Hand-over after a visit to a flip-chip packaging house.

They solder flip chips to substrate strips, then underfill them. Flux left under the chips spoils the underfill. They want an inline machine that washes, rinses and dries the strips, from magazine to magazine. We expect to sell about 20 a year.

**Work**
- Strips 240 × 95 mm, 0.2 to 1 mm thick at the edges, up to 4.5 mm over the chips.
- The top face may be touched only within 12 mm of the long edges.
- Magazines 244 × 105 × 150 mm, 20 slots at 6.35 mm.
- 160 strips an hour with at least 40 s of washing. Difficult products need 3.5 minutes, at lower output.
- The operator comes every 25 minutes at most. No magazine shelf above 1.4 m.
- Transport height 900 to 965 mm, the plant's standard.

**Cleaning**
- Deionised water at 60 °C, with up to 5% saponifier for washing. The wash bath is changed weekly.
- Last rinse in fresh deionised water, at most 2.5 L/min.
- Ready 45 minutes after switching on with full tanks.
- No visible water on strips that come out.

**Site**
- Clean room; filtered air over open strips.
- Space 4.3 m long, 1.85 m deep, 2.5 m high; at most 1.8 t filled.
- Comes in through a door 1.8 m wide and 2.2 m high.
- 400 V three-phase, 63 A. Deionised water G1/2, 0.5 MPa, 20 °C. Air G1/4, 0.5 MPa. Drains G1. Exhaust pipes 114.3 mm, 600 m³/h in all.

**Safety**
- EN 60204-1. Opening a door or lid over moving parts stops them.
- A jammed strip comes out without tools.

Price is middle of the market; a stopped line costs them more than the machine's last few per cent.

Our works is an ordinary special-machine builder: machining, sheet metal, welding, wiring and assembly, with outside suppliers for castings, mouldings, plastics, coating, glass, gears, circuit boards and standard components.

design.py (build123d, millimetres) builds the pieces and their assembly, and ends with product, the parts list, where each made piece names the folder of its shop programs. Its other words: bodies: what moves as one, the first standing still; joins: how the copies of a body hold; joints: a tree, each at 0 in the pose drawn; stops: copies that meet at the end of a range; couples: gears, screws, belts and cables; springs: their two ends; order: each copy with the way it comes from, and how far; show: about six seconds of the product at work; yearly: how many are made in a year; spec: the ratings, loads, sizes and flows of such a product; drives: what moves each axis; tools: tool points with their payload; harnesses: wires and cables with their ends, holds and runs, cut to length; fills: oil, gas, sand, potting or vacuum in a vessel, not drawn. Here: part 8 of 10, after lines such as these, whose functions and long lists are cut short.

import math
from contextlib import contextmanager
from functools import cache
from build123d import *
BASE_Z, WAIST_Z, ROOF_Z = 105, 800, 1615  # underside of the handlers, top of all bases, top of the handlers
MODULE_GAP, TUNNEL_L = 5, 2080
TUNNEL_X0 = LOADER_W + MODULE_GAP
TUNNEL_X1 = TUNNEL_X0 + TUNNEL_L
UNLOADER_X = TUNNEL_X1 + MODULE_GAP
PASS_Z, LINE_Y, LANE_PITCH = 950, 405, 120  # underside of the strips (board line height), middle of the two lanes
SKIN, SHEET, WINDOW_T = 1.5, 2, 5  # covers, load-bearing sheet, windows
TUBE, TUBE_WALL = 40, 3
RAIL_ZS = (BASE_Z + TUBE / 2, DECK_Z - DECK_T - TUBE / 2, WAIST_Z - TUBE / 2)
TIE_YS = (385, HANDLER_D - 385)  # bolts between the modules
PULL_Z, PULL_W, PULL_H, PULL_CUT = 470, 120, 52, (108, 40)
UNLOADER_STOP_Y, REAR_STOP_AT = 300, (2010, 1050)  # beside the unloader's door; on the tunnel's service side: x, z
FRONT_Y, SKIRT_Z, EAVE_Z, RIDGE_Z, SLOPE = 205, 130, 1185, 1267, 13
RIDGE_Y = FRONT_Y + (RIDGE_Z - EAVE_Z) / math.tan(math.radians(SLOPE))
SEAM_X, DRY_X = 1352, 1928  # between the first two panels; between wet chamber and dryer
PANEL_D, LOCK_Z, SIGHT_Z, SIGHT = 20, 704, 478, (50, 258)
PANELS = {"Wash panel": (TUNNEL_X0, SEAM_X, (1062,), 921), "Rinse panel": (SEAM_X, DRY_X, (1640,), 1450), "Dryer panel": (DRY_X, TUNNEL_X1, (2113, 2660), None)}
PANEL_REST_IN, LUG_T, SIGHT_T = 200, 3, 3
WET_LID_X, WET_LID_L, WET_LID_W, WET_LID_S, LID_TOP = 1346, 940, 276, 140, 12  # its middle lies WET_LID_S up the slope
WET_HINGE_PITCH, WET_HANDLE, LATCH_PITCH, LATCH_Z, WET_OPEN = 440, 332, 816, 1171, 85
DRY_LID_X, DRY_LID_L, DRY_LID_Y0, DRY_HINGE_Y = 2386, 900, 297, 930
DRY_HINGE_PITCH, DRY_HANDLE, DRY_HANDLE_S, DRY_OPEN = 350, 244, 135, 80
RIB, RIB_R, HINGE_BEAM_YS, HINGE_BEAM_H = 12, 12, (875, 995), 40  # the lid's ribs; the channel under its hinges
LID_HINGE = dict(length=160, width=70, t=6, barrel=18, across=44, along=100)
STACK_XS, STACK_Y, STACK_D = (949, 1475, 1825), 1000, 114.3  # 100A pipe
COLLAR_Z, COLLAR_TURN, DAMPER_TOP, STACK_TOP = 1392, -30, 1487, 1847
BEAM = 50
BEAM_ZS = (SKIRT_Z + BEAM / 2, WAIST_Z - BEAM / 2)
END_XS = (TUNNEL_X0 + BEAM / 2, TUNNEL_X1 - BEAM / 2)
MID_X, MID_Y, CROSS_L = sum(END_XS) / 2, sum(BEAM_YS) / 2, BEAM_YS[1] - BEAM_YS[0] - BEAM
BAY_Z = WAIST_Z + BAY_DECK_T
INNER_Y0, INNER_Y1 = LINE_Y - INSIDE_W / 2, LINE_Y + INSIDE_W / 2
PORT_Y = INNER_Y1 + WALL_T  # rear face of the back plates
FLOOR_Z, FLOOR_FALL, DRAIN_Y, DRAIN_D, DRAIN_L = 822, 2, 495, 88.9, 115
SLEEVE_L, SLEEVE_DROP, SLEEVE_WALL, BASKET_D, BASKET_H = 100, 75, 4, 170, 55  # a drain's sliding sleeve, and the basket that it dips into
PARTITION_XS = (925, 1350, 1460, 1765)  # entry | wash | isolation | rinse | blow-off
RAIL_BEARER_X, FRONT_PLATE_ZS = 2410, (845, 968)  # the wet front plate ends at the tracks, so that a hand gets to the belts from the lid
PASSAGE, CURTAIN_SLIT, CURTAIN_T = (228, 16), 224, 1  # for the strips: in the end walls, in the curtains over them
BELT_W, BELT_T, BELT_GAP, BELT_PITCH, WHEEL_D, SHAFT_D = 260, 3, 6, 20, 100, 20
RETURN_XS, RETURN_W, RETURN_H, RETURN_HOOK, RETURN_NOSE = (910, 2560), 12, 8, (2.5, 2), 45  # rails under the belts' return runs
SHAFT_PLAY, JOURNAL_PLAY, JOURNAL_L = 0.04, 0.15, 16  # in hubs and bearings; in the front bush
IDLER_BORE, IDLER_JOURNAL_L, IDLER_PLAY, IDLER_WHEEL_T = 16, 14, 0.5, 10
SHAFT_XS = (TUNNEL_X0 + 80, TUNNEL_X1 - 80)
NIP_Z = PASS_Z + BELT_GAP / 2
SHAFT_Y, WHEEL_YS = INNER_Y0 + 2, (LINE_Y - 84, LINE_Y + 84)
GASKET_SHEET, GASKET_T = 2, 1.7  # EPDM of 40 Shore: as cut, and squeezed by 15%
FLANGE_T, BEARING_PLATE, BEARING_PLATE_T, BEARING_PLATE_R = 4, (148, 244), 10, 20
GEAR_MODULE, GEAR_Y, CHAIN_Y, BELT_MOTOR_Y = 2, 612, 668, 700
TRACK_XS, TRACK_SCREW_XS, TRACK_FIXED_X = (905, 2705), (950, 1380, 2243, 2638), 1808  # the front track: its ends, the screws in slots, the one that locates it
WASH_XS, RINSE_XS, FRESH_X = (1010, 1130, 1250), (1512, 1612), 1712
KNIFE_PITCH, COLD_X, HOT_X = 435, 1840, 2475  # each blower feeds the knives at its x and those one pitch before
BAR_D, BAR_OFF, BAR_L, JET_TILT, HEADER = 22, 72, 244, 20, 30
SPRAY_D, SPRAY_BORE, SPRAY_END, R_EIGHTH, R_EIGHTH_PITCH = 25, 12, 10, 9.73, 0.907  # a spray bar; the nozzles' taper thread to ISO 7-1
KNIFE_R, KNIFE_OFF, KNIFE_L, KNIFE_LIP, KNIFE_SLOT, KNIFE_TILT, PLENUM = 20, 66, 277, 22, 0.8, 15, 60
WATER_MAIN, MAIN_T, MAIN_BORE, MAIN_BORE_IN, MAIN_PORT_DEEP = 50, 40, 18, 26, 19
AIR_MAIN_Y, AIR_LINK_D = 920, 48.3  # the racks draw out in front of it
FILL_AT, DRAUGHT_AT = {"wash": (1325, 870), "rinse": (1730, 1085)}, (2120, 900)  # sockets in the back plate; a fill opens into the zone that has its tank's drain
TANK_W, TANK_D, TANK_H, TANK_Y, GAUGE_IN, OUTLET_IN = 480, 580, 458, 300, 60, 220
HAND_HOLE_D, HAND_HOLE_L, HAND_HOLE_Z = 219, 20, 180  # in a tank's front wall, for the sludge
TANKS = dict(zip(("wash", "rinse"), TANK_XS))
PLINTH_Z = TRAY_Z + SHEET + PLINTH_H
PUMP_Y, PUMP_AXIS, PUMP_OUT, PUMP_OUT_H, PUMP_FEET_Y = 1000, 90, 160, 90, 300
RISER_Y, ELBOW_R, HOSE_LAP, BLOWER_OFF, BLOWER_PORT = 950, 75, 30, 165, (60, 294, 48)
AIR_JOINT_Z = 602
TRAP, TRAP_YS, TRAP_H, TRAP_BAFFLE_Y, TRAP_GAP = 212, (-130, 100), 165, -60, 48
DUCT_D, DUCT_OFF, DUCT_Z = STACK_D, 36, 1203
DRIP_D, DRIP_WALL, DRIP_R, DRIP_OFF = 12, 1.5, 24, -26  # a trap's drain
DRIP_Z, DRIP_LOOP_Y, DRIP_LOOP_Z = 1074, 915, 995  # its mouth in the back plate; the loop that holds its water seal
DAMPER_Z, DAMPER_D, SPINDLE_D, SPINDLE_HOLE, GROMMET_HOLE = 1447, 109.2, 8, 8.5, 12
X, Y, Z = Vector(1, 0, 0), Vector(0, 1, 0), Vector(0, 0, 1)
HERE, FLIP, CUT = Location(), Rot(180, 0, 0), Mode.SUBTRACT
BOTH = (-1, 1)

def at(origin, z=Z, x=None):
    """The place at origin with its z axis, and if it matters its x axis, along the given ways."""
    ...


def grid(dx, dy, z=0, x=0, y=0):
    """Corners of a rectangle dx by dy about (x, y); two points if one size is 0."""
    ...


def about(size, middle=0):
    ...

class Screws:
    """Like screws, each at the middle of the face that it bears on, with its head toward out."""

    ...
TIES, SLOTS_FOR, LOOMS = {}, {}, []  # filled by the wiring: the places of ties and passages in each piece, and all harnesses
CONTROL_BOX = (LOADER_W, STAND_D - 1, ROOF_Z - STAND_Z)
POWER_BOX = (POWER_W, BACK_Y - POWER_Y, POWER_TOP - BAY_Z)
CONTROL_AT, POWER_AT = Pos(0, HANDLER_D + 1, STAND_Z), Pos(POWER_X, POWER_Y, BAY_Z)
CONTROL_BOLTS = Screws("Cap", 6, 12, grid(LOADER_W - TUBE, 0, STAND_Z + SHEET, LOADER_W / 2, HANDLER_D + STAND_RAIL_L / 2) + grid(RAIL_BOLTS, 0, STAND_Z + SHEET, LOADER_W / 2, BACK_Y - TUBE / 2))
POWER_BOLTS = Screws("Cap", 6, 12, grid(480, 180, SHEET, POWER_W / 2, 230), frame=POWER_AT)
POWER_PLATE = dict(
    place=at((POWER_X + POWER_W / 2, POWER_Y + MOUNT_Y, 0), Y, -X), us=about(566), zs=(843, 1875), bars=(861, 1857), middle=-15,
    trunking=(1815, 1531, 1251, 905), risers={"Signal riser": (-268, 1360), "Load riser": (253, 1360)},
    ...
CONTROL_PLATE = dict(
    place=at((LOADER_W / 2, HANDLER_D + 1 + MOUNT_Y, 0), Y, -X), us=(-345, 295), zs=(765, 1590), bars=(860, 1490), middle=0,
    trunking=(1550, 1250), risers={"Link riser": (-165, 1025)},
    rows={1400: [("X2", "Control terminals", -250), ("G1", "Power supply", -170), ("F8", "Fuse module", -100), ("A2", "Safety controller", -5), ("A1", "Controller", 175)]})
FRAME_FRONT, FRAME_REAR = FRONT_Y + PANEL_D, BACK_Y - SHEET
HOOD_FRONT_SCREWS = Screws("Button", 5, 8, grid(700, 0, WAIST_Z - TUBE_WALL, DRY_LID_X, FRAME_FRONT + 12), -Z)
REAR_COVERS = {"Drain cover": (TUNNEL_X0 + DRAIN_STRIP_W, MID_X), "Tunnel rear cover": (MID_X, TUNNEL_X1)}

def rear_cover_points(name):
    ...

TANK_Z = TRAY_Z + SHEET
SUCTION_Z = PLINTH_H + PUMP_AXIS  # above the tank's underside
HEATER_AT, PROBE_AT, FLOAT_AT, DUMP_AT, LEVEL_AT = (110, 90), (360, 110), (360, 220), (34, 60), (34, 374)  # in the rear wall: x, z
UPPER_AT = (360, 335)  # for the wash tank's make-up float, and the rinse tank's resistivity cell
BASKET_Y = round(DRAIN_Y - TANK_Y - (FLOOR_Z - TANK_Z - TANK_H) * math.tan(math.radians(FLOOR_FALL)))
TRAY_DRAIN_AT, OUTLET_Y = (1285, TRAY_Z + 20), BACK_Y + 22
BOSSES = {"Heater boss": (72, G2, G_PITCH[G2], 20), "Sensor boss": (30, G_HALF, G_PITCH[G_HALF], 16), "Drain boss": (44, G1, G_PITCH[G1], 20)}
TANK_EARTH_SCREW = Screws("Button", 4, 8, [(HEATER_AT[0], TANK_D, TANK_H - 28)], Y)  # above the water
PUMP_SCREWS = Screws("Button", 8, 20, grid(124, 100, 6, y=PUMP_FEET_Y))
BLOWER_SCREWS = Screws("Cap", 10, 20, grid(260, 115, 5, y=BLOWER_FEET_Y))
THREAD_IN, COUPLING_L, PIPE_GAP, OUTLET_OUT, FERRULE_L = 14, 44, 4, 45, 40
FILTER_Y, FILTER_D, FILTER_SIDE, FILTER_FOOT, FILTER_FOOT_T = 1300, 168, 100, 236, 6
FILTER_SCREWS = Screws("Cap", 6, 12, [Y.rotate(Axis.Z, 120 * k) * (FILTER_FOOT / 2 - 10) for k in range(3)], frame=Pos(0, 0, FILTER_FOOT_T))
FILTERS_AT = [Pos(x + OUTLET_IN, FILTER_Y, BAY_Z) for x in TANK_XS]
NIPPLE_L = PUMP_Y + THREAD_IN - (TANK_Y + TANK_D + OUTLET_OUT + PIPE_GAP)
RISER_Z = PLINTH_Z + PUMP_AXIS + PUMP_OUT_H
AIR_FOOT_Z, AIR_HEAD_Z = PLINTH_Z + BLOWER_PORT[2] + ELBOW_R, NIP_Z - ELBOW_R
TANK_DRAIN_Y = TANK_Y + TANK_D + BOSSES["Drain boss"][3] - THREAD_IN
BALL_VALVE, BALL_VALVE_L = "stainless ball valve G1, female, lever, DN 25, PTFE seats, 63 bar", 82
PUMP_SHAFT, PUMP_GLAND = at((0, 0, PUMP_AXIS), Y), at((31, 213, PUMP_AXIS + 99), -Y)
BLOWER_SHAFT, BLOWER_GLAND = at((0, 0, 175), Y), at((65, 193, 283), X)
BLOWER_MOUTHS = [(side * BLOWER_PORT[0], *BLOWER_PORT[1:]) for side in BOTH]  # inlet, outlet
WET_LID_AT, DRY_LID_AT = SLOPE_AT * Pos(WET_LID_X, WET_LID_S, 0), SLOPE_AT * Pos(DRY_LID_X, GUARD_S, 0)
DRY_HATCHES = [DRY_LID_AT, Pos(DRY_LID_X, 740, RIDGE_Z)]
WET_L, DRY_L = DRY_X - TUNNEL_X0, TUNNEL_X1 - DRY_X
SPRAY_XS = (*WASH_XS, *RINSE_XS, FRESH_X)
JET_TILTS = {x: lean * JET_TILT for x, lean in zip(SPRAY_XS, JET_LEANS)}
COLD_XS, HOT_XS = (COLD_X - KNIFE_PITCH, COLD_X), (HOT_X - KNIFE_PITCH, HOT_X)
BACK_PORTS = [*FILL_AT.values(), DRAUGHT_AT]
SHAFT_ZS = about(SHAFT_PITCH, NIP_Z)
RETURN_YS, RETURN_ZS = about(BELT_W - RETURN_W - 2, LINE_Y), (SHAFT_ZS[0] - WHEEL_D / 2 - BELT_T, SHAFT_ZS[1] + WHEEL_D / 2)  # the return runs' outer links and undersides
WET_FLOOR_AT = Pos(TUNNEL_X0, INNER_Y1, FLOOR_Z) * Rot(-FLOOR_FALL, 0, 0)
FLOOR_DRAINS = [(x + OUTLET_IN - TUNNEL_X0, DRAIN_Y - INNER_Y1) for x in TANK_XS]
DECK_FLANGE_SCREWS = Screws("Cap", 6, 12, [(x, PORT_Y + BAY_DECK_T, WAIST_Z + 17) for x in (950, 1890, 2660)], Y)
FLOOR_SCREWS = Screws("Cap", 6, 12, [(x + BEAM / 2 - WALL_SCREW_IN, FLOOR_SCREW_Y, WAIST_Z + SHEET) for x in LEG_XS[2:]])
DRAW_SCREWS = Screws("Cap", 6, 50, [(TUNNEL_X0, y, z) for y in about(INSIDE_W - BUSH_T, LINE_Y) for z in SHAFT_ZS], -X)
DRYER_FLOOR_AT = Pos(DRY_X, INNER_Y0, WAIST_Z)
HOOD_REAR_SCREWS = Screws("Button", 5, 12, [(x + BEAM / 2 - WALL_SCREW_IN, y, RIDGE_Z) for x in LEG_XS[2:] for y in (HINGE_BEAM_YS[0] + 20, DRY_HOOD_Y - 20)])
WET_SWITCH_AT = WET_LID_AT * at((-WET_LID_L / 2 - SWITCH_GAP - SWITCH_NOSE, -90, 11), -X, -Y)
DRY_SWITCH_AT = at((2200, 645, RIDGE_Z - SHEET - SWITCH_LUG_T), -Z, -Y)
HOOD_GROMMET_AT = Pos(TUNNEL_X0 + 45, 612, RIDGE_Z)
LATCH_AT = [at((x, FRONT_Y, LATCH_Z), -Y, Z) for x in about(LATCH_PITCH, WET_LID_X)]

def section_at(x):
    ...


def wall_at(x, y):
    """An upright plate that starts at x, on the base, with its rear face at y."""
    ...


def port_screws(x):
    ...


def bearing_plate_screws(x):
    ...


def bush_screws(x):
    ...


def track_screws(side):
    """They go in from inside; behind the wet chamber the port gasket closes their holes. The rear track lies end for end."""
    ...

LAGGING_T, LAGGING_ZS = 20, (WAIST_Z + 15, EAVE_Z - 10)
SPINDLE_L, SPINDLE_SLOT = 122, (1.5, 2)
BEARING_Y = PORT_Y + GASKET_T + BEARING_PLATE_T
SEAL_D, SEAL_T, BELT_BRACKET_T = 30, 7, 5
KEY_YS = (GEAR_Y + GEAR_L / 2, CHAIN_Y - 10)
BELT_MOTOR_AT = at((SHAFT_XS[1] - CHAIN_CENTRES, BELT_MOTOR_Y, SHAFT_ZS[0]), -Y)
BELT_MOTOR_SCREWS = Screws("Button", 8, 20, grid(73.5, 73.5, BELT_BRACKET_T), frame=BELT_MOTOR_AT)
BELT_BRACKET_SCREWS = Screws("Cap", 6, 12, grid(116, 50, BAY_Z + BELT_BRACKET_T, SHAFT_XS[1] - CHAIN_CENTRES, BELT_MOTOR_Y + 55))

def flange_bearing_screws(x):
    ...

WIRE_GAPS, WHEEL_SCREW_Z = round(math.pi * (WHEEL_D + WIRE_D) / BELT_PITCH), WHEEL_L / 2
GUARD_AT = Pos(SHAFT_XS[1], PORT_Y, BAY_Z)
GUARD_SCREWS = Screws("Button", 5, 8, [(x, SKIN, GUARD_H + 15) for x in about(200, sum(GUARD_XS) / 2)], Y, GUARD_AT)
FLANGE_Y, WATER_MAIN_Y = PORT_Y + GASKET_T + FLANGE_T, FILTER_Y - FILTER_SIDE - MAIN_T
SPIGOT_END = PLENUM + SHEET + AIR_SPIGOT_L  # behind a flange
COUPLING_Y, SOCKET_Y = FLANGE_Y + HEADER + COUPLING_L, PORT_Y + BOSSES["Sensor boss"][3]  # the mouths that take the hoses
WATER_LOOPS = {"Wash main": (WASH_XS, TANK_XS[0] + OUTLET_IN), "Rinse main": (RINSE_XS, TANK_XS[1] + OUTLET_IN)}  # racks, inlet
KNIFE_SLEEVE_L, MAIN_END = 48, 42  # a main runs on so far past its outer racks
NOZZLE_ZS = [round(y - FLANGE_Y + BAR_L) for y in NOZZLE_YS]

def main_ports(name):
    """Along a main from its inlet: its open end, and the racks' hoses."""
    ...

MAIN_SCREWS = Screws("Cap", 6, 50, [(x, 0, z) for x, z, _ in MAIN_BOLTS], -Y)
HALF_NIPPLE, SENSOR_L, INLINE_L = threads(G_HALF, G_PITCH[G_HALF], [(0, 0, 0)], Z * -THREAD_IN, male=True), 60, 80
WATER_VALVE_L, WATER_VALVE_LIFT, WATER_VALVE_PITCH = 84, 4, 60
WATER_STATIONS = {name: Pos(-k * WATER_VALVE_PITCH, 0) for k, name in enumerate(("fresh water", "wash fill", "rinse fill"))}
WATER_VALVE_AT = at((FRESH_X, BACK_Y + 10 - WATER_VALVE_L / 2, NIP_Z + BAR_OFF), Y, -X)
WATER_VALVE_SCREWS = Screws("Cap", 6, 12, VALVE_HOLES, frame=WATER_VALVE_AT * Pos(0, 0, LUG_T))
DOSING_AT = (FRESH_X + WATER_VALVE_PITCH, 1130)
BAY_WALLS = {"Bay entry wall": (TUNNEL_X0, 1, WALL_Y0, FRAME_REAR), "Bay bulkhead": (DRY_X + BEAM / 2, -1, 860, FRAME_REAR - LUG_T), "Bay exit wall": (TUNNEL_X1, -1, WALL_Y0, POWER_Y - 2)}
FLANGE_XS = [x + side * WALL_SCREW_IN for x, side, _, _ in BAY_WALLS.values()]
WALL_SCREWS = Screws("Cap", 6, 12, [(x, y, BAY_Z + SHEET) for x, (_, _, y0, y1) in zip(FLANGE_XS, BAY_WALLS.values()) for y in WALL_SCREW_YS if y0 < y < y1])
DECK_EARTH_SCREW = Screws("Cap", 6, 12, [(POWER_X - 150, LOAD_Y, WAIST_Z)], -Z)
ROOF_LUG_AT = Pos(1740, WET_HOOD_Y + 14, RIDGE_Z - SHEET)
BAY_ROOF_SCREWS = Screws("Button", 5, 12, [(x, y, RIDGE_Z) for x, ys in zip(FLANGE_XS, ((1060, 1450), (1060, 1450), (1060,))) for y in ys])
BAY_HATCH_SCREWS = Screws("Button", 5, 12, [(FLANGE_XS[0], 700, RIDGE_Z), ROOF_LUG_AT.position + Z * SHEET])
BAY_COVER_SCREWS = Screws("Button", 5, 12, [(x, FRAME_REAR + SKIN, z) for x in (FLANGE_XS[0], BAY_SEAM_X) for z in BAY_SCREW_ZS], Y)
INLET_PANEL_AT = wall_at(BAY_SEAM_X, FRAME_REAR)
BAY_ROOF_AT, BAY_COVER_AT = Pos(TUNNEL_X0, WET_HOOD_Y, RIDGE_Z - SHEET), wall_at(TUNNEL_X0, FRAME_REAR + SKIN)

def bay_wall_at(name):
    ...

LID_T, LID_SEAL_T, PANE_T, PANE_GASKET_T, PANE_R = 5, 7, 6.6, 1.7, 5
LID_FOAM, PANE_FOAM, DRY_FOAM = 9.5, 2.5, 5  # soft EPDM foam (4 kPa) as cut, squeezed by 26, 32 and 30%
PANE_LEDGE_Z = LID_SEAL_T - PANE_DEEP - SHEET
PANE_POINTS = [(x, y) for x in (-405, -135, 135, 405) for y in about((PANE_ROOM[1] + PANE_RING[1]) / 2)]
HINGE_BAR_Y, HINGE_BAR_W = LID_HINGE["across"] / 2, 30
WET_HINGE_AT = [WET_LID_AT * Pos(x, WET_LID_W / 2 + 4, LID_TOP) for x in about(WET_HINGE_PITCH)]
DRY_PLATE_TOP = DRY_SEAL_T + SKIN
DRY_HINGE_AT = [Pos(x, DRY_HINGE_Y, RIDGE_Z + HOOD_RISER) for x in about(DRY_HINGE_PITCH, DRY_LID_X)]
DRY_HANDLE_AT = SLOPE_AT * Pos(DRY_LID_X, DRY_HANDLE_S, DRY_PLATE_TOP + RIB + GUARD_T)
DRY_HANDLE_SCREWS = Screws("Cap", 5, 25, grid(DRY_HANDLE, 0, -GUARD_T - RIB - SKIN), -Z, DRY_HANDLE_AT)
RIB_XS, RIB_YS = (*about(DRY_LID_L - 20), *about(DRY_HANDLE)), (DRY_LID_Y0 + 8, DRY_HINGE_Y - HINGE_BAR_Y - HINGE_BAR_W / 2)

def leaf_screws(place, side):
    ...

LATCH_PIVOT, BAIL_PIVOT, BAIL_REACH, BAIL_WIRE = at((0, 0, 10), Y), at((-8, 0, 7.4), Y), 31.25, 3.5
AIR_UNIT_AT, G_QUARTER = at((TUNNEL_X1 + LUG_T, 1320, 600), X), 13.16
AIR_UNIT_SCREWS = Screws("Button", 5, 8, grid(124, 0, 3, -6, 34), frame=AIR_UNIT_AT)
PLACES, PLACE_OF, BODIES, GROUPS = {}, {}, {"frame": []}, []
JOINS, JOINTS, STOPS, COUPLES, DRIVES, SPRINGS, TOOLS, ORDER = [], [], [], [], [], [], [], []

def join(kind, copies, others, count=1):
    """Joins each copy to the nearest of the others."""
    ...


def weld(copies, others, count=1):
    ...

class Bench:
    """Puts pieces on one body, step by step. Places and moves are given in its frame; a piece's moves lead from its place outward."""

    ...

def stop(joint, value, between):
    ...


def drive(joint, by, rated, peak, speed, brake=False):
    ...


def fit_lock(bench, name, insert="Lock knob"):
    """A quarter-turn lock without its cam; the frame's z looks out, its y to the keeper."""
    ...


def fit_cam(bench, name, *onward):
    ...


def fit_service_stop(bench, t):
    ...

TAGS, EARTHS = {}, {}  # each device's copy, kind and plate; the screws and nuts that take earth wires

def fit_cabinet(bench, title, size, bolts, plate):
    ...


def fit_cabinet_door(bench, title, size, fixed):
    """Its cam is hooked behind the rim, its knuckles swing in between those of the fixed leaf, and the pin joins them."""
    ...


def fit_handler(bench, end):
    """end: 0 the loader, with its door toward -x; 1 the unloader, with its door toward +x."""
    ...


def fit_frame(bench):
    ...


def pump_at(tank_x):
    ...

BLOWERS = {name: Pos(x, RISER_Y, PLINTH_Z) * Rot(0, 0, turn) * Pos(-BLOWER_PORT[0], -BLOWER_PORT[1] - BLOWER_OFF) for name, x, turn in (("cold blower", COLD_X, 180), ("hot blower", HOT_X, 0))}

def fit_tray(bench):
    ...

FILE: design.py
def fit_blower(bench, joint, riser, sleeve):
    """Filter and riser, pushed up into the air main's sleeve, and the blower at their foot."""
    seat, (inlet, outlet) = bench.at(BLOWERS[joint]), (at(mouth, Y) for mouth in BLOWER_MOUTHS)
    stack = seat.at(Pos(BLOWER_PORT[0], BLOWER_PORT[1] + BLOWER_OFF, -PLINTH_Z))
    clamp = join("rests", stack.put("Riser clamp", Pos(0, 0, BAY_Z), Z * 5, X * 120), ["Bay deck-1"])
    last = join("clamp", stack.put("Air filter", Pos(0, 0, AIR_JOINT_Z), Z * -130), sleeve)
    join("clamp", clamp, last)
    down = Z * (-HOSE_LAP - 2)
    for name, z in (("Riser sleeve", AIR_JOINT_Z - HOSE_LAP), (riser, AIR_FOOT_Z)):
        last = join("clamp", stack.put(name, Pos(0, 0, z), down), last)
    last = join("clamp", stack.put("Air elbow", at((0, 0, AIR_FOOT_Z - ELBOW_R), -X, -Y), down, X * -90, Z * 60), last)
    with bench.group("blower", Vector(seat.way(Y)) * (-HOSE_LAP - 1), Z * 10, X * (DRY_X + 260 - BLOWERS[joint].position.X)) as unit:
        unit = unit.at(BLOWERS[joint])
        motor = unit.step(unit.lay("Blower") + unit.on(joint).lay("Blower rotor", BLOWER_SHAFT))
        unit.put("Blower inlet filter", inlet, Y * 80)
        join("clamp", unit.put("Air nipple", outlet * Pos(0, 0, -THREAD_IN), Y * 80), last)
    seat.screw(BLOWER_SCREWS)
    seat.at(BLOWER_SHAFT * Pos(0, 0, 180)).joint("hinge", joint, Z)
    drive(joint, motor, 7.2, 18, 2900 * 6)


def fit_drains(bench, stage, x):
    """Each tank is emptied by its valve, and has its own overflow to the drain."""
    bench.put("Tank drain", [at((x + px, TANK_DRAIN_Y, TANK_Z + pz), Y) for px, pz in (DUMP_AT, LEVEL_AT)], Y * 650)
    valve, joint = bench.at(at((x + DUMP_AT[0], OUTLET_Y - THREAD_IN + BALL_VALVE_L / 2, TANK_Z + DUMP_AT[1]), Y, -X)), f"{stage} drain"
    pair = valve.step(valve.on(joint).lay("Drain valve ball") + valve.lay("Drain valve"), Z * 30)
    valve.joint("hinge", joint, Y, (0, 90), holds_by=pair)


def fit_tank(bench, stage, x, pan):
    """A tank, its pump and the pump's riser."""
    joint = f"{stage} pump"
    # What is screwed into the rear wall: its boss, its place, how far it is drawn out
    units = [("Tank heater", "Heater boss", HEATER_AT, 470), ("Tank probe", "Sensor boss", PROBE_AT, 130), ("Level switch", "Sensor boss", FLOAT_AT, 100),
             ("Level switch", "Sensor boss", UPPER_AT, 100) if stage == "wash" else ("Resistivity cell", "Drain boss", UPPER_AT, 95)]
    with bench.at(Pos(x, TANK_Y, TANK_Z)).group("tank", X * 25, Z * 650) as tank:
        wrapper = tank.put("Tank wrapper")
        for side in BOTH:
            join("rests", weld(tank.put("Tank side", at(((TANK_W - SHEET) * (1 + side) / 2, 0, 0), X), X * side * 20), wrapper), pan)
        neck = weld(tank.put("Hand hole neck", at((OUTLET_IN, 0, HAND_HOLE_Z), -Y), Y * -20), wrapper)
        port = tank.at(at((OUTLET_IN, TANK_D, SUCTION_Z), Y))
        outlet = weld(port.put("Suction nipple", Pos(0, 0, OUTLET_OUT - NIPPLE_L), Z * NIPPLE_L), wrapper)
        for boss, (px, pz) in (*(unit[1:3] for unit in units), ("Drain boss", DUMP_AT), ("Drain boss", LEVEL_AT)):
            weld(tank.put(boss, at((px, TANK_D, pz), Y), Y * 20), wrapper)
        for name, boss, (px, pz), reach in units:
            tank.put(name, at((px, TANK_D + BOSSES[boss][3], pz), Y), Y * reach)
        EARTHS[stage], = tank.screw(TANK_EARTH_SCREW)
        gauge = tank.at(at((GAUGE_IN, 0, SIGHT_Z - TANK_Z), -Y))
        gauge.put("Level gauge", HERE, Z * 30)
        gauge.put("Nut M12", [at(p, -Z) for p in grid(0, 254, -SHEET)], Z * -25)
        sleeve = join("clamp", port.put("Suction coupling", Pos(0, 0, OUTLET_OUT + (PIPE_GAP - COUPLING_L) / 2), Z * 30), outlet)
        lid = join("rests", tank.put("Tank lid", Pos(TANK_W / 2, TANK_D / 2, TANK_H + SKIN) * FLIP, Z * 30), wrapper)
        join("rests", tank.put("Strainer", Pos(OUTLET_IN, BASKET_Y, TANK_H + SKIN), Z * (BASKET_H + 5)), lid)
    front = bench.at(Pos(x + OUTLET_IN, TANK_Y, TANK_Z))
    join("clamp", front.put("Hand hole cap", at((0, -HAND_HOLE_L, HAND_HOLE_Z), -Y), Y * -100), neck)
    seat = bench.at(pump_at(x))
    with seat.group("pump", Y * 21, Z * 10, Y * 600) as unit:
        motor = unit.step(unit.lay("Pump") + unit.on(joint).lay("Pump rotor", PUMP_SHAFT))
        join("clamp", sleeve, unit.put("Suction nipple", at((0, THREAD_IN, PUMP_AXIS), -Y), Y * -30))
    seat.screw(PUMP_SCREWS)
    seat.put("Pump riser", Pos(0, PUMP_OUT, RISER_Z - PLINTH_Z), Z * 450)
    seat.at(PUMP_SHAFT * Pos(0, 0, PUMP_FEET_Y)).joint("hinge", joint, Z)
    drive(joint, motor, 4.9, 12, 2900 * 6)


def fit_guides(bench, entry, exit_wall):
    """The belts' tracks and rails, the drive shafts' front bushes, and the curtains."""
    x0, through = TRACK_XS[0], X * (TUNNEL_X1 - TRACK_XS[0] + 10)
    bench.put("Edge track", [Pos(x0, INNER_Y0, NIP_Z), Pos(TRACK_XS[1], INNER_Y1, NIP_Z) * Rot(0, 0, 180)], through)
    for side in BOTH:
        bench.screw(track_screws(side), Y * -side * 100 - X * (10 if side > 0 else 16), Z * 400)
    for z in RETURN_ZS:  # each lies in the walls' notches, hooked on the weir, with the belt on it
        bench.put("Return rail", [Pos(PARTITION_XS[2] + SHEET / 2, y, z) for y in RETURN_YS], Z * (RETURN_HOOK[1] + 0.5), through)
    bench.put("Bush plate", at((SHAFT_XS[1], INNER_Y0, NIP_Z), Y), Y * 350)
    bench.screw(bush_screws(SHAFT_XS[1]))
    join("glue", bench.put("Entry curtain", at((TUNNEL_X0 - CURTAIN_T, LINE_Y, PASS_Z), X), X * -20), entry)
    join("glue", bench.put("Exit curtain", at((TUNNEL_X1, LINE_Y, PASS_Z), X), X * 20), exit_wall)


def fit_chambers(bench):
    """Wet chamber and dryer are one weldment on the back plate."""
    feet, partitions = [], []
    with bench.group("chambers", Z * 300) as unit:
        back = unit.put("Back plate", wall_at(TUNNEL_X0, PORT_Y))
        weld(unit.put("Sensor boss", [at((x, PORT_Y, z), Y) for x, z in BACK_PORTS], Y * 20), back)
        floor = weld(unit.put("Wet floor", WET_FLOOR_AT, Y * -20), back)
        drains = weld(unit.at(WET_FLOOR_AT).put("Drain pipe", [Pos(x, y, 1 - DRAIN_L) for x, y in FLOOR_DRAINS], Z * -20), floor)
        for x in PARTITION_XS:
            partitions += weld(unit.put("Weir partition" if x == PARTITION_XS[2] else "Partition", section_at(x), Z * 20), back + floor, 2)
        front = weld(unit.put("Wet front plate", wall_at(TUNNEL_X0 + SHEET, INNER_Y0), X * -WET_L), partitions, len(partitions))
        entry = weld(unit.put("Entry wall", section_at(TUNNEL_X0), X * -20), back + floor + front, 3)
        middle = weld(unit.put("Middle wall", section_at(DRY_X - SHEET), X * 20), back + floor + front, 3)
        hood = weld(unit.put("Wet hood", section_at(TUNNEL_X0), Y * -30 + Z * 30), entry + middle + floor + back, 4)
        weld(unit.put("Hinge bar", WET_HINGE_AT[0] * Pos(WET_HINGE_PITCH / 2, HINGE_BAR_Y), Z * 20), hood)
        weld(unit.put("Switch lug", WET_SWITCH_AT, Z * 20), hood)
        weld(unit.put("Hatch lug", ROOF_LUG_AT, Y * 50), hood)
        for x in STACK_XS:
            with unit.at(Pos(x, STACK_Y, RIDGE_Z - SHEET)).group("mist trap", Y * 120) as trap:
                trough = trap.put("Trap trough")
                with trap.group("trap cap", Z * TRAP_H) as top:
                    cap = weld(top.put("Trap cap"), trough)
                    weld(top.put("Trap baffle", at((0, TRAP_BAFFLE_Y, 0), -Y), Y * -80), cap)
                    feet += weld(top.put("Stack foot", HERE, Z * 20), cap)
                weld(trap.put("Exhaust duct", at((DUCT_OFF, TRAP_YS[0], DUCT_Z + SHEET - RIDGE_Z), -Y), Y * -20), trough + back, 2)
            weld(unit.put("Trap drain", Pos(x + DRIP_OFF, INNER_Y1, DRIP_Z), Y * 20), trough + back, 2)
        floor = weld(unit.put("Dryer floor", DRYER_FLOOR_AT, Y * -20), back + middle, 2)
        front = weld(unit.put("Dryer front plate", wall_at(DRY_X, INNER_Y0), X * 20), floor + middle, 2)
        weld(unit.put("Rail bearer", [at((RAIL_BEARER_X, LINE_Y, z), X) for z in RETURN_ZS], X * 300), back + front, 2)
        exit_wall = weld(unit.put("Exit wall", section_at(TUNNEL_X1 - SHEET), X * 20), floor + back + front, 3)
        fit_guides(unit, entry, exit_wall)
        join("clamp", unit.at(WET_FLOOR_AT).put("Drain sleeve", [Pos(x, y, 1 - DRAIN_L - SLEEVE_DROP) for x, y in FLOOR_DRAINS], Z * -30), drains)
    bench.screw(DECK_FLANGE_SCREWS)
    bench.screw(FLOOR_SCREWS, Z * 500)
    return hood, feet


def set_screws(tip, zs):
    """Set screws from above, in a shaft's coordinates, with their tips at that radius."""
    return Screws("Set", 6, 10, [(0, tip + 10, z) for z in zs], Y)


def fit_idlers(bench):
    """Each idler lies in two blocks with a draw screw each, so that each belt is tightened and squared by itself."""
    x, wheels = SHAFT_XS[0], {}
    bench.put("Take-up block", [at((x, INNER_Y0, z), Y) for z in SHAFT_ZS], Y * 350)
    for joint, z in zip(("lower idler", "upper idler"), SHAFT_ZS):
        bench.at(Pos(x, LINE_Y, z)).joint("hinge", joint, Y)
        with bench.on(joint).at(at((x, LINE_Y, z), Y)).group("idler", Z * 350) as idler:
            shaft = idler.put("Idler shaft")
            wheels[joint] = weld(idler.put("Idler wheel", [Pos(0, 0, y - LINE_Y - IDLER_WHEEL_T / 2) for y in WHEEL_YS], Z * -300), shaft)
    bench.put("Take-up block", [at((x, INNER_Y1, z), -Y) for z in SHAFT_ZS], Y * 50)
    bench.put("Bearing gasket", at((x, PORT_Y, NIP_Z), Y), Y * 30)
    bench.put("Idler cover", at((x, PORT_Y + GASKET_T, NIP_Z), Y), Y * 30)
    bench.screw(bearing_plate_screws(x))
    bench.screw(DRAW_SCREWS)
    return wheels


def fit_conveyor(bench):
    x, key_top, wheels = SHAFT_XS[1], SHAFT_D / 2 + 2.5, fit_idlers(bench)
    axles = {joint: bench.on(joint).at(at((x, 0, z), Y, -X)) for joint, z in zip(("lower drive shaft", "upper drive shaft"), SHAFT_ZS)}  # their z is the machine's y
    for joint, axle in axles.items():
        axle.on("frame").at(Pos(0, 0, BEARING_Y)).joint("hinge", joint, Z)
        with axle.group("belt shaft", Z * 350) as shaft:
            shaft.put(joint.capitalize(), Pos(0, 0, SHAFT_Y))
            wheels[joint] = shaft.put("Belt wheel", [Pos(0, 0, y) for y in WHEEL_YS], Z * -300)
            shaft.screw(set_screws(SHAFT_D / 2 - 1, [y + WHEEL_SCREW_Z for y in WHEEL_YS]))
    bench.put("Bearing gasket", at((x, PORT_Y, NIP_Z), Y), Y * 130)
    with bench.group("bearing plate", Y * 130) as unit:
        plate = unit.put("Bearing plate", at((x, PORT_Y + GASKET_T, NIP_Z), Y))
        join("press", unit.put("Shaft seal", [at((x, BEARING_Y - SEAL_T, z), Y) for z in SHAFT_ZS], Y * 15), plate)
    bench.screw(bearing_plate_screws(x))
    for axle in axles.values():
        seat = axle.at(Pos(0, 0, BEARING_Y))
        seat.step(seat.on("frame").lay("Flange bearing") + seat.lay("Flange bearing ring"), Z * 120)
        seat.screw(set_screws((SHAFT_D - SHAFT_PLAY) / 2, [29.5]))
    bench.screw(flange_bearing_screws(x))
    belts = [bench.put(name, Pos(MID_X, LINE_Y, z), in_place="threaded") for name, z in zip(("Mesh belt", "Hold-down belt"), SHAFT_ZS)]
    gears = []
    for level, belt in zip(("lower", "upper"), belts):
        driver, idler = f"{level} drive shaft", f"{level} idler"
        for pair in zip(wheels[idler], wheels[driver]):  # the belt runs over the front wheels and the rear ones
            COUPLES.append({"follows": idler, "drive": driver, "between": list(pair), "belt": belt[0]})
        axles[driver].put("Shaft key", at((0, key_top - 6, KEY_YS[0]), Y), Y * 10)
        gears += axles[driver].put("Belt gear", Pos(0, 0, GEAR_Y), Z * 80)
        axles[driver].screw(set_screws(key_top, [GEAR_Y + 21]))
    COUPLES.append({"follows": "upper drive shaft", "drive": "lower drive shaft", "ratio": -1, "between": gears[::-1]})
    axle = axles["lower drive shaft"]
    axle.put("Shaft key", at((0, key_top - 6, KEY_YS[1]), Y), Y * 10)
    sprockets = axle.put("Shaft sprocket", Pos(0, 0, CHAIN_Y) * Rot(0, 180, 0), Z * 40)
    axle.screw(set_screws(key_top, [CHAIN_Y - 14]))
    with bench.group("belt drive", Y * 100) as unit:
        unit.put("Belt motor bracket", BELT_MOTOR_AT)
        motor = unit.step(unit.lay("Belt motor", BELT_MOTOR_AT) + unit.on("belt motor").lay("Belt motor shaft", BELT_MOTOR_AT), Y * 100)
        unit.screw(BELT_MOTOR_SCREWS)
        hub = unit.on("belt motor").at(BELT_MOTOR_AT * Pos(0, 0, BELT_MOTOR_Y - CHAIN_Y) * Rot(0, 180, 0))
        sprockets = sprockets + hub.put("Motor sprocket", HERE, Z * -40)
        hub.screw(set_screws(9.5, [14]))
    bench.screw(BELT_BRACKET_SCREWS)
    chain = bench.put("Drive chain", BELT_MOTOR_AT * Pos(0, 0, BELT_MOTOR_Y - CHAIN_Y), in_place="opened")
    bench.at(BELT_MOTOR_AT).joint("hinge", "belt motor", -Z)
    COUPLES.append({"follows": "lower drive shaft", "drive": "belt motor", "between": sprockets, "belt": chain[0]})
    drive("belt motor", motor, 30, 30, 55)


def cap_ends(bench, name, length, tube):
    for end in (HERE, FLIP):
        weld(bench.at(end).put(name, Pos(0, 0, length / 2), Z * 20), tube)


@contextmanager
def port_unit(bench, x, name, *moves):
    """A flange on its gasket, with what is welded to it; the frame's z runs back from the flange's rear face, its y up."""
    with bench.at(at((x, FLANGE_Y, NIP_Z), Y, -X)).group(name.lower(), *moves) as unit:
        yield unit, unit.put(name, Pos(0, 0, -FLANGE_T))


RACK_WELLS = (1190, 1660)  # between the mist traps, under the hatch


def fit_rack(bench, x):
    """It goes in and out through the hatch by itself, past its neighbours once their hoses are unplugged, with all mains in place."""
    well = min(RACK_WELLS, key=lambda middle: abs(middle - x))
    with port_unit(bench, x, "Rack flange", Z * (BAR_L + HEADER + COUPLING_L + 2), X * (x - well), Y * 550) as (rack, flange):
        bars = [rack.at(Pos(0, side * BAR_OFF, -BAR_L) * Rot(0, 0, turn)) for side, turn in ((1, JET_TILTS[x]), (-1, 180 - JET_TILTS[x]))]
        for bar in bars:
            weld(bar.put("Spray bar", HERE, Z * -20), flange)
        weld(rack.put("Rack header", HERE, Z * 20), flange)
        for bar in bars:
            bar.put("Fresh nozzle" if x == FRESH_X else "Nozzle", [at((0, -SPRAY_D / 2, z), -Y) for z in NOZZLE_ZS], Y * -10)
        coupling = rack.put("Rack coupling", Pos(0, BAR_OFF, HEADER), Z * 30)
    for seat in port_screws(x).seats:
        bench.put("Rack screw", seat, Y * 100, X * (well - seat.position.X), Z * 550)
    return coupling


def fit_knives(bench, x):
    aside = dict(zip(COLD_XS, about(60))).get(x, 0)  # along the machine, once it is out, to pass a trap's drain
    with port_unit(bench, x, "Knife flange", Z * 330, *[X * -aside] * bool(aside)) as (pair, flange):
        for side, turn in ((1, KNIFE_TILT), (-1, 180 - KNIFE_TILT)):
            knife = pair.at(Pos(0, side * KNIFE_OFF, -FLANGE_T - KNIFE_L) * Rot(0, 0, turn))
            tube = weld(knife.put("Air knife", HERE, Z * -20), flange)
            weld(knife.put("Knife cap", Pos(0, 0, -SHEET), Z * -20), tube)
        tube = weld(pair.put("Knife plenum", HERE, Z * 20), flange)
        cover = weld(pair.put("Plenum cover", Pos(0, 0, PLENUM), Z * 20), tube)
        spigot = weld(pair.put("Air spigot", Pos(0, 0, PLENUM + SHEET), Z * 20), cover)
        sleeve = join("clamp", pair.put("Knife sleeve", Pos(0, 0, SPIGOT_END + (PIPE_GAP - KNIFE_SLEEVE_L) / 2), Z * 30), spigot)
    bench.screw(port_screws(x))
    return sleeve


def fit_air_main(bench, xs, sleeves):
    with bench.group("air main", Y * 460) as unit:
        main = unit.at(at((sum(xs) / 2, AIR_MAIN_Y + PLENUM / 2, NIP_Z), X))
        tube = main.put("Air main")
        cap_ends(main, "Plenum cap", KNIFE_PITCH + 2 * MAIN_END, tube)
        join("clamp", sleeves, weld(unit.put("Air spigot", [at((x, AIR_MAIN_Y, NIP_Z), -Y) for x in xs], Y * -20), tube))
        stub = weld(unit.put("Air inlet stub", Pos(xs[1], RISER_Y, AIR_HEAD_Z), Z * -20), tube)
        return join("clamp", unit.put("Riser sleeve", Pos(xs[1], RISER_Y, AIR_HEAD_Z - HOSE_LAP), Z * -40), stub)


def fit_water_main(bench, name, place, couplings):
    """Filter and main, which stay put when a rack is drawn, and a hose to each rack."""
    (end, xs), main = main_ports(name), bench.at(Pos(place.position.X, WATER_MAIN_Y, NIP_Z + BAR_OFF))
    with main.group("water main", Y * 560) as unit:
        unit.put(name)
        unit.put("Pressure sensor", at((end, MAIN_BORE_IN, 0), -X), X * -20)
        join("snap", unit.put("Feed hose", [at((x, 0, 0), -Y) for x in xs], Y * -20), couplings)
    bench.put("Water filter", place, Z * (THREAD_IN + 6), Y * 400)
    bench.at(place).screw(FILTER_SCREWS)
    main.screw(MAIN_SCREWS)


def fit_water_inlet(bench, coupling):
    """The valves of the final rinse and of both tanks' filling."""
    with bench.at(WATER_VALVE_AT).group("water inlet", Z * 800) as unit:
        body = unit.lay("Water valve")
        plungers = {joint: unit.on(joint).lay("Water valve plunger", place) for joint, place in WATER_STATIONS.items()}
        unit.step(sum(plungers.values(), body))
        for joint, place in WATER_STATIONS.items():
            unit.at(place).joint("slide", joint, Y, (0, WATER_VALVE_LIFT))
            for end in (0, WATER_VALVE_LIFT):
                stop(joint, end, plungers[joint] + body)
            drive(joint, body + plungers[joint], 90, 90, 100)
        outlet = at((0, 0, -WATER_VALVE_L / 2), -Z, -X)
        for name, place in zip(("Flow sensor", "Doser"), WATER_STATIONS.values()):
            unit.put(name, place * outlet, Z * -20)
        join("snap", unit.put("Fresh water hose", outlet * Pos(0, 0, INLINE_L), Z * -20), coupling)

def fit_stack(bench, joint, collar):
    """The damper is drawn open; the grommet seals its spindle and keeps the setting."""
    with bench.group("stack", Z * 20) as stack:
        tube = stack.put("Damper tube", Pos(0, 0, COLLAR_Z))
        join("clamp", collar, tube)
        spindle = stack.on(joint).put("Damper spindle", at((0, -STACK_D / 2, DAMPER_Z), Y), Y * SPINDLE_L)
        weld(stack.on(joint).put("Damper blade", at((SPINDLE_D / 2, 0, DAMPER_Z), X, Z), Z * DAMPER_D), spindle)
        weld(stack.put("Stack", Pos(0, 0, DAMPER_TOP), Z * 20), tube)
        grommet = join("snap", stack.put("Grommet", at((0, STACK_D / 2 - 0.4, DAMPER_Z), Y), Y * 20), tube)
    bench.at(Pos(0, 0, DAMPER_Z)).joint("hinge", joint, Y, holds_by=grommet + spindle)


def fit_bay(bench, feet):
    for name, title, move in zip(BAY_WALLS, ("Entry", "Bulkhead", "Exit"), (X * -40, Y * 700, X * 40)):
        with bench.group("bay wall", move) as unit:
            seat = unit.at(bay_wall_at(name))
            wall = seat.put(name)
            weld(seat.put(f"{title} nut strip", HERE, Z * 30), wall)
            if name == "Bay bulkhead":
                weld(unit.put("Inlet panel", INLET_PANEL_AT, Y * 50), wall)
    for x, (_, side, _, _) in zip(FLANGE_XS, BAY_WALLS.values()):
        for screw, point in WALL_SCREWS.each():
            if abs(point.X - x) < 1:
                bench.screw(screw, X * side * 40, Y * (FILTER_Y - point.Y), Z * 500)
    bench.screw(WATER_VALVE_SCREWS)
    bench.put("Dosing inlet", at((DOSING_AT[0], FRAME_REAR, DOSING_AT[1]), Y), Y * 30)
    fit_service_stop(bench.at(at((REAR_STOP_AT[0], FRAME_REAR, REAR_STOP_AT[1]), Y)), LUG_T)
    bench.put("Drive guard", GUARD_AT, Z * 150, X * -25, Z * 320)
    bench.screw(GUARD_SCREWS)
    with bench.group("dryer hood", Z * 500) as unit:
        hood = unit.put("Dryer hood", section_at(DRY_X + 1))
        weld(unit.put("Hinge beam", Pos(DRY_X, DRY_HINGE_Y, RIDGE_Z - SHEET), Z * -20), hood)
        weld(unit.put("Hood hinge riser", DRY_HINGE_AT[0] * Pos(DRY_HINGE_PITCH / 2, HINGE_BAR_Y), Z * 20), hood)
        weld(unit.put("Switch lug", DRY_SWITCH_AT, Z * -20), hood)
        weld(unit.put("Nut M5", [seat * Pos(0, 0, -TUBE_WALL - SHEET) * FLIP for seat in HOOD_FRONT_SCREWS.seats], Z * 10, Y * 40), hood)
        join("glue", unit.put("Dryer lagging", wall_at(DRY_X + 1, FRONT_Y + SHEET + LAGGING_T), Y * 60), hood)
        join("glue", unit.put("Dryer lid seal", DRY_HATCHES, Z * 20), hood)
        join("glue", unit.put("Dryer lid rest", DRY_LID_AT, Z * 20), hood)
        unit.at(DRY_SWITCH_AT).put("Lid switch", HERE, Z * 20)
    bench.screw(HOOD_FRONT_SCREWS, Z * -BEAM)
    bench.at(WET_SWITCH_AT).put("Lid switch", HERE, Z * 20)
    join("snap", bench.put("Grommet", HOOD_GROMMET_AT, Z * 20), ["Wet hood-1"])
    bench.screw(HOOD_REAR_SCREWS)
    bench.put("Bay roof", BAY_ROOF_AT, Z * 150)
    bench.screw(BAY_ROOF_SCREWS)
    collars = join("clamp", bench.put("Stack collar", [Pos(x, STACK_Y, COLLAR_Z - 12) * Rot(0, 0, COLLAR_TURN) for x in STACK_XS], Z * 20), feet)
    for k, x in enumerate(STACK_XS):
        fit_stack(bench.at(Pos(x, STACK_Y)), f"damper {k + 1}", collars[k:k + 1])
    bench.put("Bay hatch", BAY_ROOF_AT, Z * 50, Y * -100, Z * 600)
    bench.screw(BAY_HATCH_SCREWS)


def hang_lid(bench, joint, title, places, span, edge, **more):
    """edge: the piece of the lid that meets the last hinge's heel."""
    for place in places:
        hinge = bench.at(place)
        leaves = hinge.step(hinge.on(joint).lay(f"{title} hinge moving leaf") + hinge.lay(f"{title} hinge fixed leaf"), Z * 20)
        bench.on(joint).screw(leaf_screws(place, -1))
        bench.screw(leaf_screws(place, 1))
    hinge.at(Pos(0, 0, LID_HINGE["barrel"] / 2)).joint("hinge", joint, -X, span, holds_by=leaves, **more)
    stop(joint, span[1], edge + leaves[1:])


LATCH_OPEN, BAIL_OPEN, LID_PRESSED = 110, -130, -0.17  # the seal gives while the latches pass their centre
UNLATCHED = {joint: value for k in (1, 2) for joint, value in ((f"bail {k}", BAIL_OPEN), (f"latch {k}", LATCH_OPEN))}


def fit_wet_lid(bench, hood):
    seat = bench.at(WET_LID_AT)
    seal = join("glue", seat.put("Wet lid seal", HERE, Z * 20), hood)
    pane_z = LID_SEAL_T - PANE_GASKET_T - PANE_T
    with seat.on("wet lid").group("wet lid", Z * 40) as lid:
        frame = lid.put("Wet lid frame", Pos(0, 0, LID_SEAL_T))
        weld(lid.put("Wet lid handle", Pos(0, 26 - WET_LID_W / 2, LID_TOP), Z * 20), frame)
        weld(lid.put("Latch keeper", [WET_LID_AT.inverse() * Pos(x, FRONT_Y, EAVE_Z) for x in about(LATCH_PITCH, WET_LID_X)], Z * 20), frame)
        join("glue", lid.put("Pane gasket", Pos(0, 0, LID_SEAL_T - PANE_FOAM), Z * -20), frame)
        lid.put("Lid pane", Pos(0, 0, pane_z), Z * -20)
        with lid.group("pane carrier", Z * -30) as carrier:
            spacer = carrier.put("Pane spacer", Pos(0, 0, PANE_LEDGE_Z + SHEET))
            ledge = weld(carrier.put("Pane ledge", Pos(0, 0, PANE_LEDGE_Z), Z * -20), spacer)
            join("glue", carrier.put("Pane gasket", Pos(0, 0, pane_z - PANE_GASKET_T), Z * 20), ledge)
        lid.screw(Screws("Button", 5, 16, [(x, y, PANE_LEDGE_Z) for x, y in PANE_POINTS], -Z))
    hang_lid(bench, "wet lid", "Wet", WET_HINGE_AT, (LID_PRESSED, WET_OPEN), frame, after=UNLATCHED)
    stop("wet lid", LID_PRESSED, frame + seal)
    for k, place in enumerate(LATCH_AT, 1):
        latch, lever, bail = bench.at(place), f"latch {k}", f"bail {k}"
        latch.step(weld(latch.lay("Latch base"), hood) + latch.on(lever).lay("Latch lever") + latch.on(bail).lay("Latch bail"), X * 2, Z * 30)
        latch.at(LATCH_PIVOT).joint("hinge", lever, Z, (0, LATCH_OPEN), holds_by="hand", after={bail: BAIL_OPEN})  # shut, the seal holds it past centre; lever and bail open together
        latch.on(lever).at(BAIL_PIVOT).joint("hinge", bail, Z, (BAIL_OPEN, 0), holds_by="hand", after={"wet lid": LID_PRESSED})


def fit_dryer_lid(bench):
    with bench.on("dryer lid").group("dryer lid", Z * 60) as lid:
        plate = lid.put("Dryer lid", Pos(DRY_LID_X, RIDGE_Y, RIDGE_Z))
        riser = weld(lid.put("Lid hinge riser", DRY_HINGE_AT[0] * Pos(DRY_HINGE_PITCH / 2, -HINGE_BAR_Y), Z * 20), plate)
        ribs = weld(lid.put("Lid rib", [Pos(DRY_LID_X + x, RIDGE_Y, RIDGE_Z) for x in RIB_XS], Z * 20), plate + riser, 2)
        weld(lid.put("Heat guard", DRY_LID_AT * Pos(0, 0, DRY_PLATE_TOP + RIB), Z * 20), ribs, len(ribs))
        lid.at(DRY_HANDLE_AT).put("Dryer lid handle", HERE, Z * 20)
        lid.screw(DRY_HANDLE_SCREWS)
    hang_lid(bench, "dryer lid", "Dryer", DRY_HINGE_AT, (0, DRY_OPEN), riser)
    stop("dryer lid", 0, plate + ["Dryer lid rest-1"])


def fit_service_panels(bench):
    count = 0
    for name, (x0, x1, pulls, sight) in PANELS.items():
        locks = {f"panel lock {count + k}": at((x, FRONT_Y, LOCK_Z), -Y) for k, x in enumerate(pulls, 1)}
        count += len(locks)
        tilt = {"at": [x0, FRONT_Y + 13, SKIRT_Z], "axis": [1, 0, 0], "angle": 6}
        with bench.group("service panel", Z * 12, Y * -60, turn=tilt) as unit:
            panel = unit.put(name, at(((x0 + x1) / 2, FRONT_Y, (SKIRT_Z + WAIST_Z) / 2), Y, -X))
            join("snap", unit.put("Recessed pull", [at((x, FRONT_Y, PULL_Z), -Y) for x in pulls], Y * -30), panel)
            if sight:
                join("glue", unit.put("Sight pane", at((sight, FRONT_Y + SKIN, SIGHT_Z), Y), Y * 30), panel)
            for joint, place in locks.items():
                fit_lock(unit.at(place), joint)
        for joint, place in locks.items():
            fit_cam(bench.at(place), joint, Y * -50, X * 30)
    for (name, xs), moves in zip(REAR_COVERS.items(), ((Z * 5, Y * 180, Z * 150), (Z * 60,))):
        rear = bench.at(at((sum(xs) / 2, FRAME_REAR, sum(BEAM_ZS) / 2), Y, -X))
        rear.put(name, HERE, *moves)
        rear.screw(Screws("Button", 5, 8, [(x, y, SKIN) for x, y in rear_cover_points(name)]))


def fit_machine(bench):
    fit_frame(bench)
    pan = fit_tray(bench)
    for stage, x in TANKS.items():
        fit_tank(bench, stage, x, pan)
    with bench.group("bay deck", Z * 100) as unit:
        unit.put("Bay deck", section_at(TUNNEL_X0))
        EARTHS["deck"], = unit.screw(DECK_EARTH_SCREW)
    hood, feet = fit_chambers(bench)
    fit_conveyor(bench)
    bench.put("Port gasket", at((TUNNEL_X0, PORT_Y, NIP_Z), Y), Y * 20, X * -TUNNEL_L)
    sleeves = {x: fit_knives(bench, x)[0] for x in COLD_XS + HOT_XS}
    bench.put("Draught switch", at((DRAUGHT_AT[0], SOCKET_Y, DRAUGHT_AT[1]), Y), Y * 130)
    for joint, riser, xs in zip(BLOWERS, ("Air riser", "Air heater"), (COLD_XS, HOT_XS)):
        fit_blower(bench, joint, riser, fit_air_main(bench, xs, [sleeves[x] for x in xs]))
    sockets = {x: fit_rack(bench, x)[0] for x in SPRAY_XS}
    for stage, (x, z) in FILL_AT.items():
        bench.put(f"{stage.title()} fill pipe", Pos(x, SOCKET_Y, z), Y * 950)
    for (name, (xs, _)), place in zip(WATER_LOOPS.items(), FILTERS_AT):
        fit_water_main(bench, name, place, [sockets[x] for x in xs])
    fit_water_inlet(bench, [sockets[FRESH_X]])
    fit_bay(bench, feet)
    fit_wet_lid(bench, hood)
    fit_dryer_lid(bench)
    fit_cabinet(bench.at(POWER_AT), "Power", POWER_BOX, POWER_BOLTS, POWER_PLATE)
    bench.put("Air unit", AIR_UNIT_AT, X * 30)
    bench.screw(AIR_UNIT_SCREWS)
    for end, (x, side) in enumerate(zip((0, UNLOADER_X), BOTH)):
        with bench.at(Pos(x, 0, 0)).group("handler", X * side * 100) as handler:
            fit_handler(handler, end)
        bench.screw(Screws("Cap", 8, 25, [(END_XS[end] + side * (BEAM / 2 - TUBE_WALL), y, RAIL_ZS[2]) for y in TIE_YS], X * -side), X * -side * BEAM, Z * -90)
    fit_cabinet(bench.at(CONTROL_AT), "Control", CONTROL_BOX, CONTROL_BOLTS, CONTROL_PLATE)
    fit_cabinet_door(bench.at(POWER_AT), "Power cabinet", POWER_BOX, "Cabinet hinge fixed half-1")
    fit_cabinet_door(bench.at(CONTROL_AT), "Control cabinet", CONTROL_BOX, "Cabinet hinge fixed half-2")
    bench.put("Bay rear cover", BAY_COVER_AT, Y * 50)
    bench.screw(BAY_COVER_SCREWS)
    for stage, x in TANKS.items():
        fit_drains(bench, stage, x)
    fit_service_panels(bench)


fit_machine(Bench())


# ================================================================ the wiring bench
class Mark:
    """A point of a cable's way: an end or a hold, which have an entry, or a corner. slack: length and style of a free stretch that it leads."""

    def __init__(self, point, entry=None, slack=None, plug=0):
        self.point, self.entry, self.slack, self.plug = Vector(point), entry, slack, plug


class Way:
    """A cable's way from its end on a copy, in the machine's coordinates. mouth: in the piece's, with z outward and x along the pins."""

    def __init__(self, copy, mouth, by="lead", label="", first=1, **entry):
        seat = Bench(PLACE_OF[copy] * mouth)
        self.name, self.first = f"{copy} {label}".strip(), first
        if "board" not in entry:
            entry.update({} if by == "open" else {"on": copy}, by=by, at=seat.point(), out=seat.way(Z), row=seat.way(X))
        self.marks = [Mark(seat.point(), entry, plug=PLUG_LENGTHS.get(by, 0))]

    def to(self, x=None, y=None, z=None, **more):
        """Straight on to the given coordinates; the others stay."""
        self.marks.append(Mark([old if new is None else new for old, new in zip(self.marks[-1].point, (x, y, z))], **more))
        return self

    def tie(self, copy, part="", after=None, along=None, **place):
        start, tie = self.marks[-1], self.to(**place, entry={"tie": copy, **({"after": after} if after else {})}).marks[-1]
        along = along or main_way(tie.point - start.point)
        if copy.endswith("-1"):
            TIES.setdefault(f"{copy[:-2]} {part}".strip(), []).append(PLACE_OF[copy].inverse() * at(tie.point, along))
        return self

    def ties(self, copy, after=None, **row):
        """A row of ties along one axis."""
        (axis, values), = row.items()
        for value in values:
            self.tie(copy, after=after, **{axis: value})
        return self

    def stuck(self, copy, **place):
        return self.to(**place, entry={"by": "tape", "on": copy})

    def gripped(self, copy, **place):
        return self.to(**place, entry={"by": copy})

    def through(self, copy, z):
        """Has a slot cut in the copy, plumb above or below."""
        x, y, _ = self.marks[-1].point
        SLOTS_FOR.setdefault(copy[:-2], []).append((PLACE_OF[copy].inverse() * Pos(x, y, z)).position)
        return self

    def hanging(self, length, *points, **style):
        self.marks += [Mark(point, slack=(length, style)) for point in points]
        return self


def main_way(step):
    return max((axis * side for axis in (X, Y, Z) for side in BOTH), key=step.dot)


def straightened(marks):
    """Without the corners that are none."""
    kept = marks[:1]
    for mark, after in zip(marks[1:], marks[2:]):
        if mark.entry is not None or mark.slack or (mark.point - kept[-1].point).cross(after.point - mark.point).length > 1:
            kept.append(mark)
    return kept + marks[-1:]


def reached(mark, stretches):
    """The mark, and the ends and holds that the stretches lead to from it."""
    rest = [marks for marks in stretches if mark not in marks]
    return {mark}.union(*(reached(marks[0 if marks[-1] is mark else -1], rest) for marks in stretches if mark in marks))


def cut_length(marks, radius):
    """Of a run between its plugs, round corners of this radius, or of less where its legs are short."""
    legs = [b.point - a.point for a, b in zip(marks, marks[1:])]
    plugs = (marks[0].plug, marks[-1].plug)
    room = [legs[0].length - plugs[0], *(leg.length / 2 for leg in legs[1:-1]), legs[-1].length - plugs[1]]
    length = sum(leg.length for leg in legs) - sum(plugs)
    for k, (a, b) in enumerate(zip(legs, legs[1:])):
        half = math.radians(a.get_angle(b)) / 2
        length -= 2 * min(radius * math.tan(half), *room[k:k + 2]) * (1 - half / math.tan(half))
    return math.ceil(round(length, 1)) if len(legs) > 1 or length > TIED_FROM / 3 else round(length, 1)


def crossings(wall, height):
    """Where, along its x, harnesses cross a wall that stands on the place's xy."""
    lines = [[(wall.inverse() * Pos(mark.point)).position for mark in line] for loom in LOOMS for line in loom.lines]
    points = [a + (b - a) * (a.Y / (a.Y - b.Y)) for line in lines for a, b in zip(line, line[1:]) if a.Y * b.Y < 0]
    return [p.X for p in points if 0 < p.Z < height]


def duct_around(marks):
    """The duct, if there is one, in which most of a run lies."""
    legs = list(zip(marks, marks[1:]))
    for copy, (low, high) in DUCT_ROOMS.items():
        inside = sum((b.point - a.point).length * (sum(all(p <= v <= q for p, v, q in zip(low, a.point + (b.point - a.point) * (k + 0.5) / 20, high)) for k in range(20)) / 20 - 0.6) for a, b in legs)
        if inside > 0:
            return {"in": copy}
    return {}


TIED_FROM = 150  # a longer bundle is tied together
PLUG_LENGTHS = {"ferrule": 5, "side-entry XH": 12, "D-sub 9": 34, "D-sub 25": 34, "M12 8": 40, "M12 power 6": 46}
COLOURS = {"L1": "brown", "L2": "black", "L3": "grey", "L": "brown", "U": "brown", "V": "black", "W": "grey", "N": "blue", "PE": "green-yellow", "+24V": "brown", "GND": "blue"}
PLAIN_COLOURS = "white green black grey yellow pink red violet orange".split()
CORE_COLOURS = PLAIN_COLOURS + [f"{base}-{stripe}" for base in ("white", "brown") for stripe in PLAIN_COLOURS[1:]]
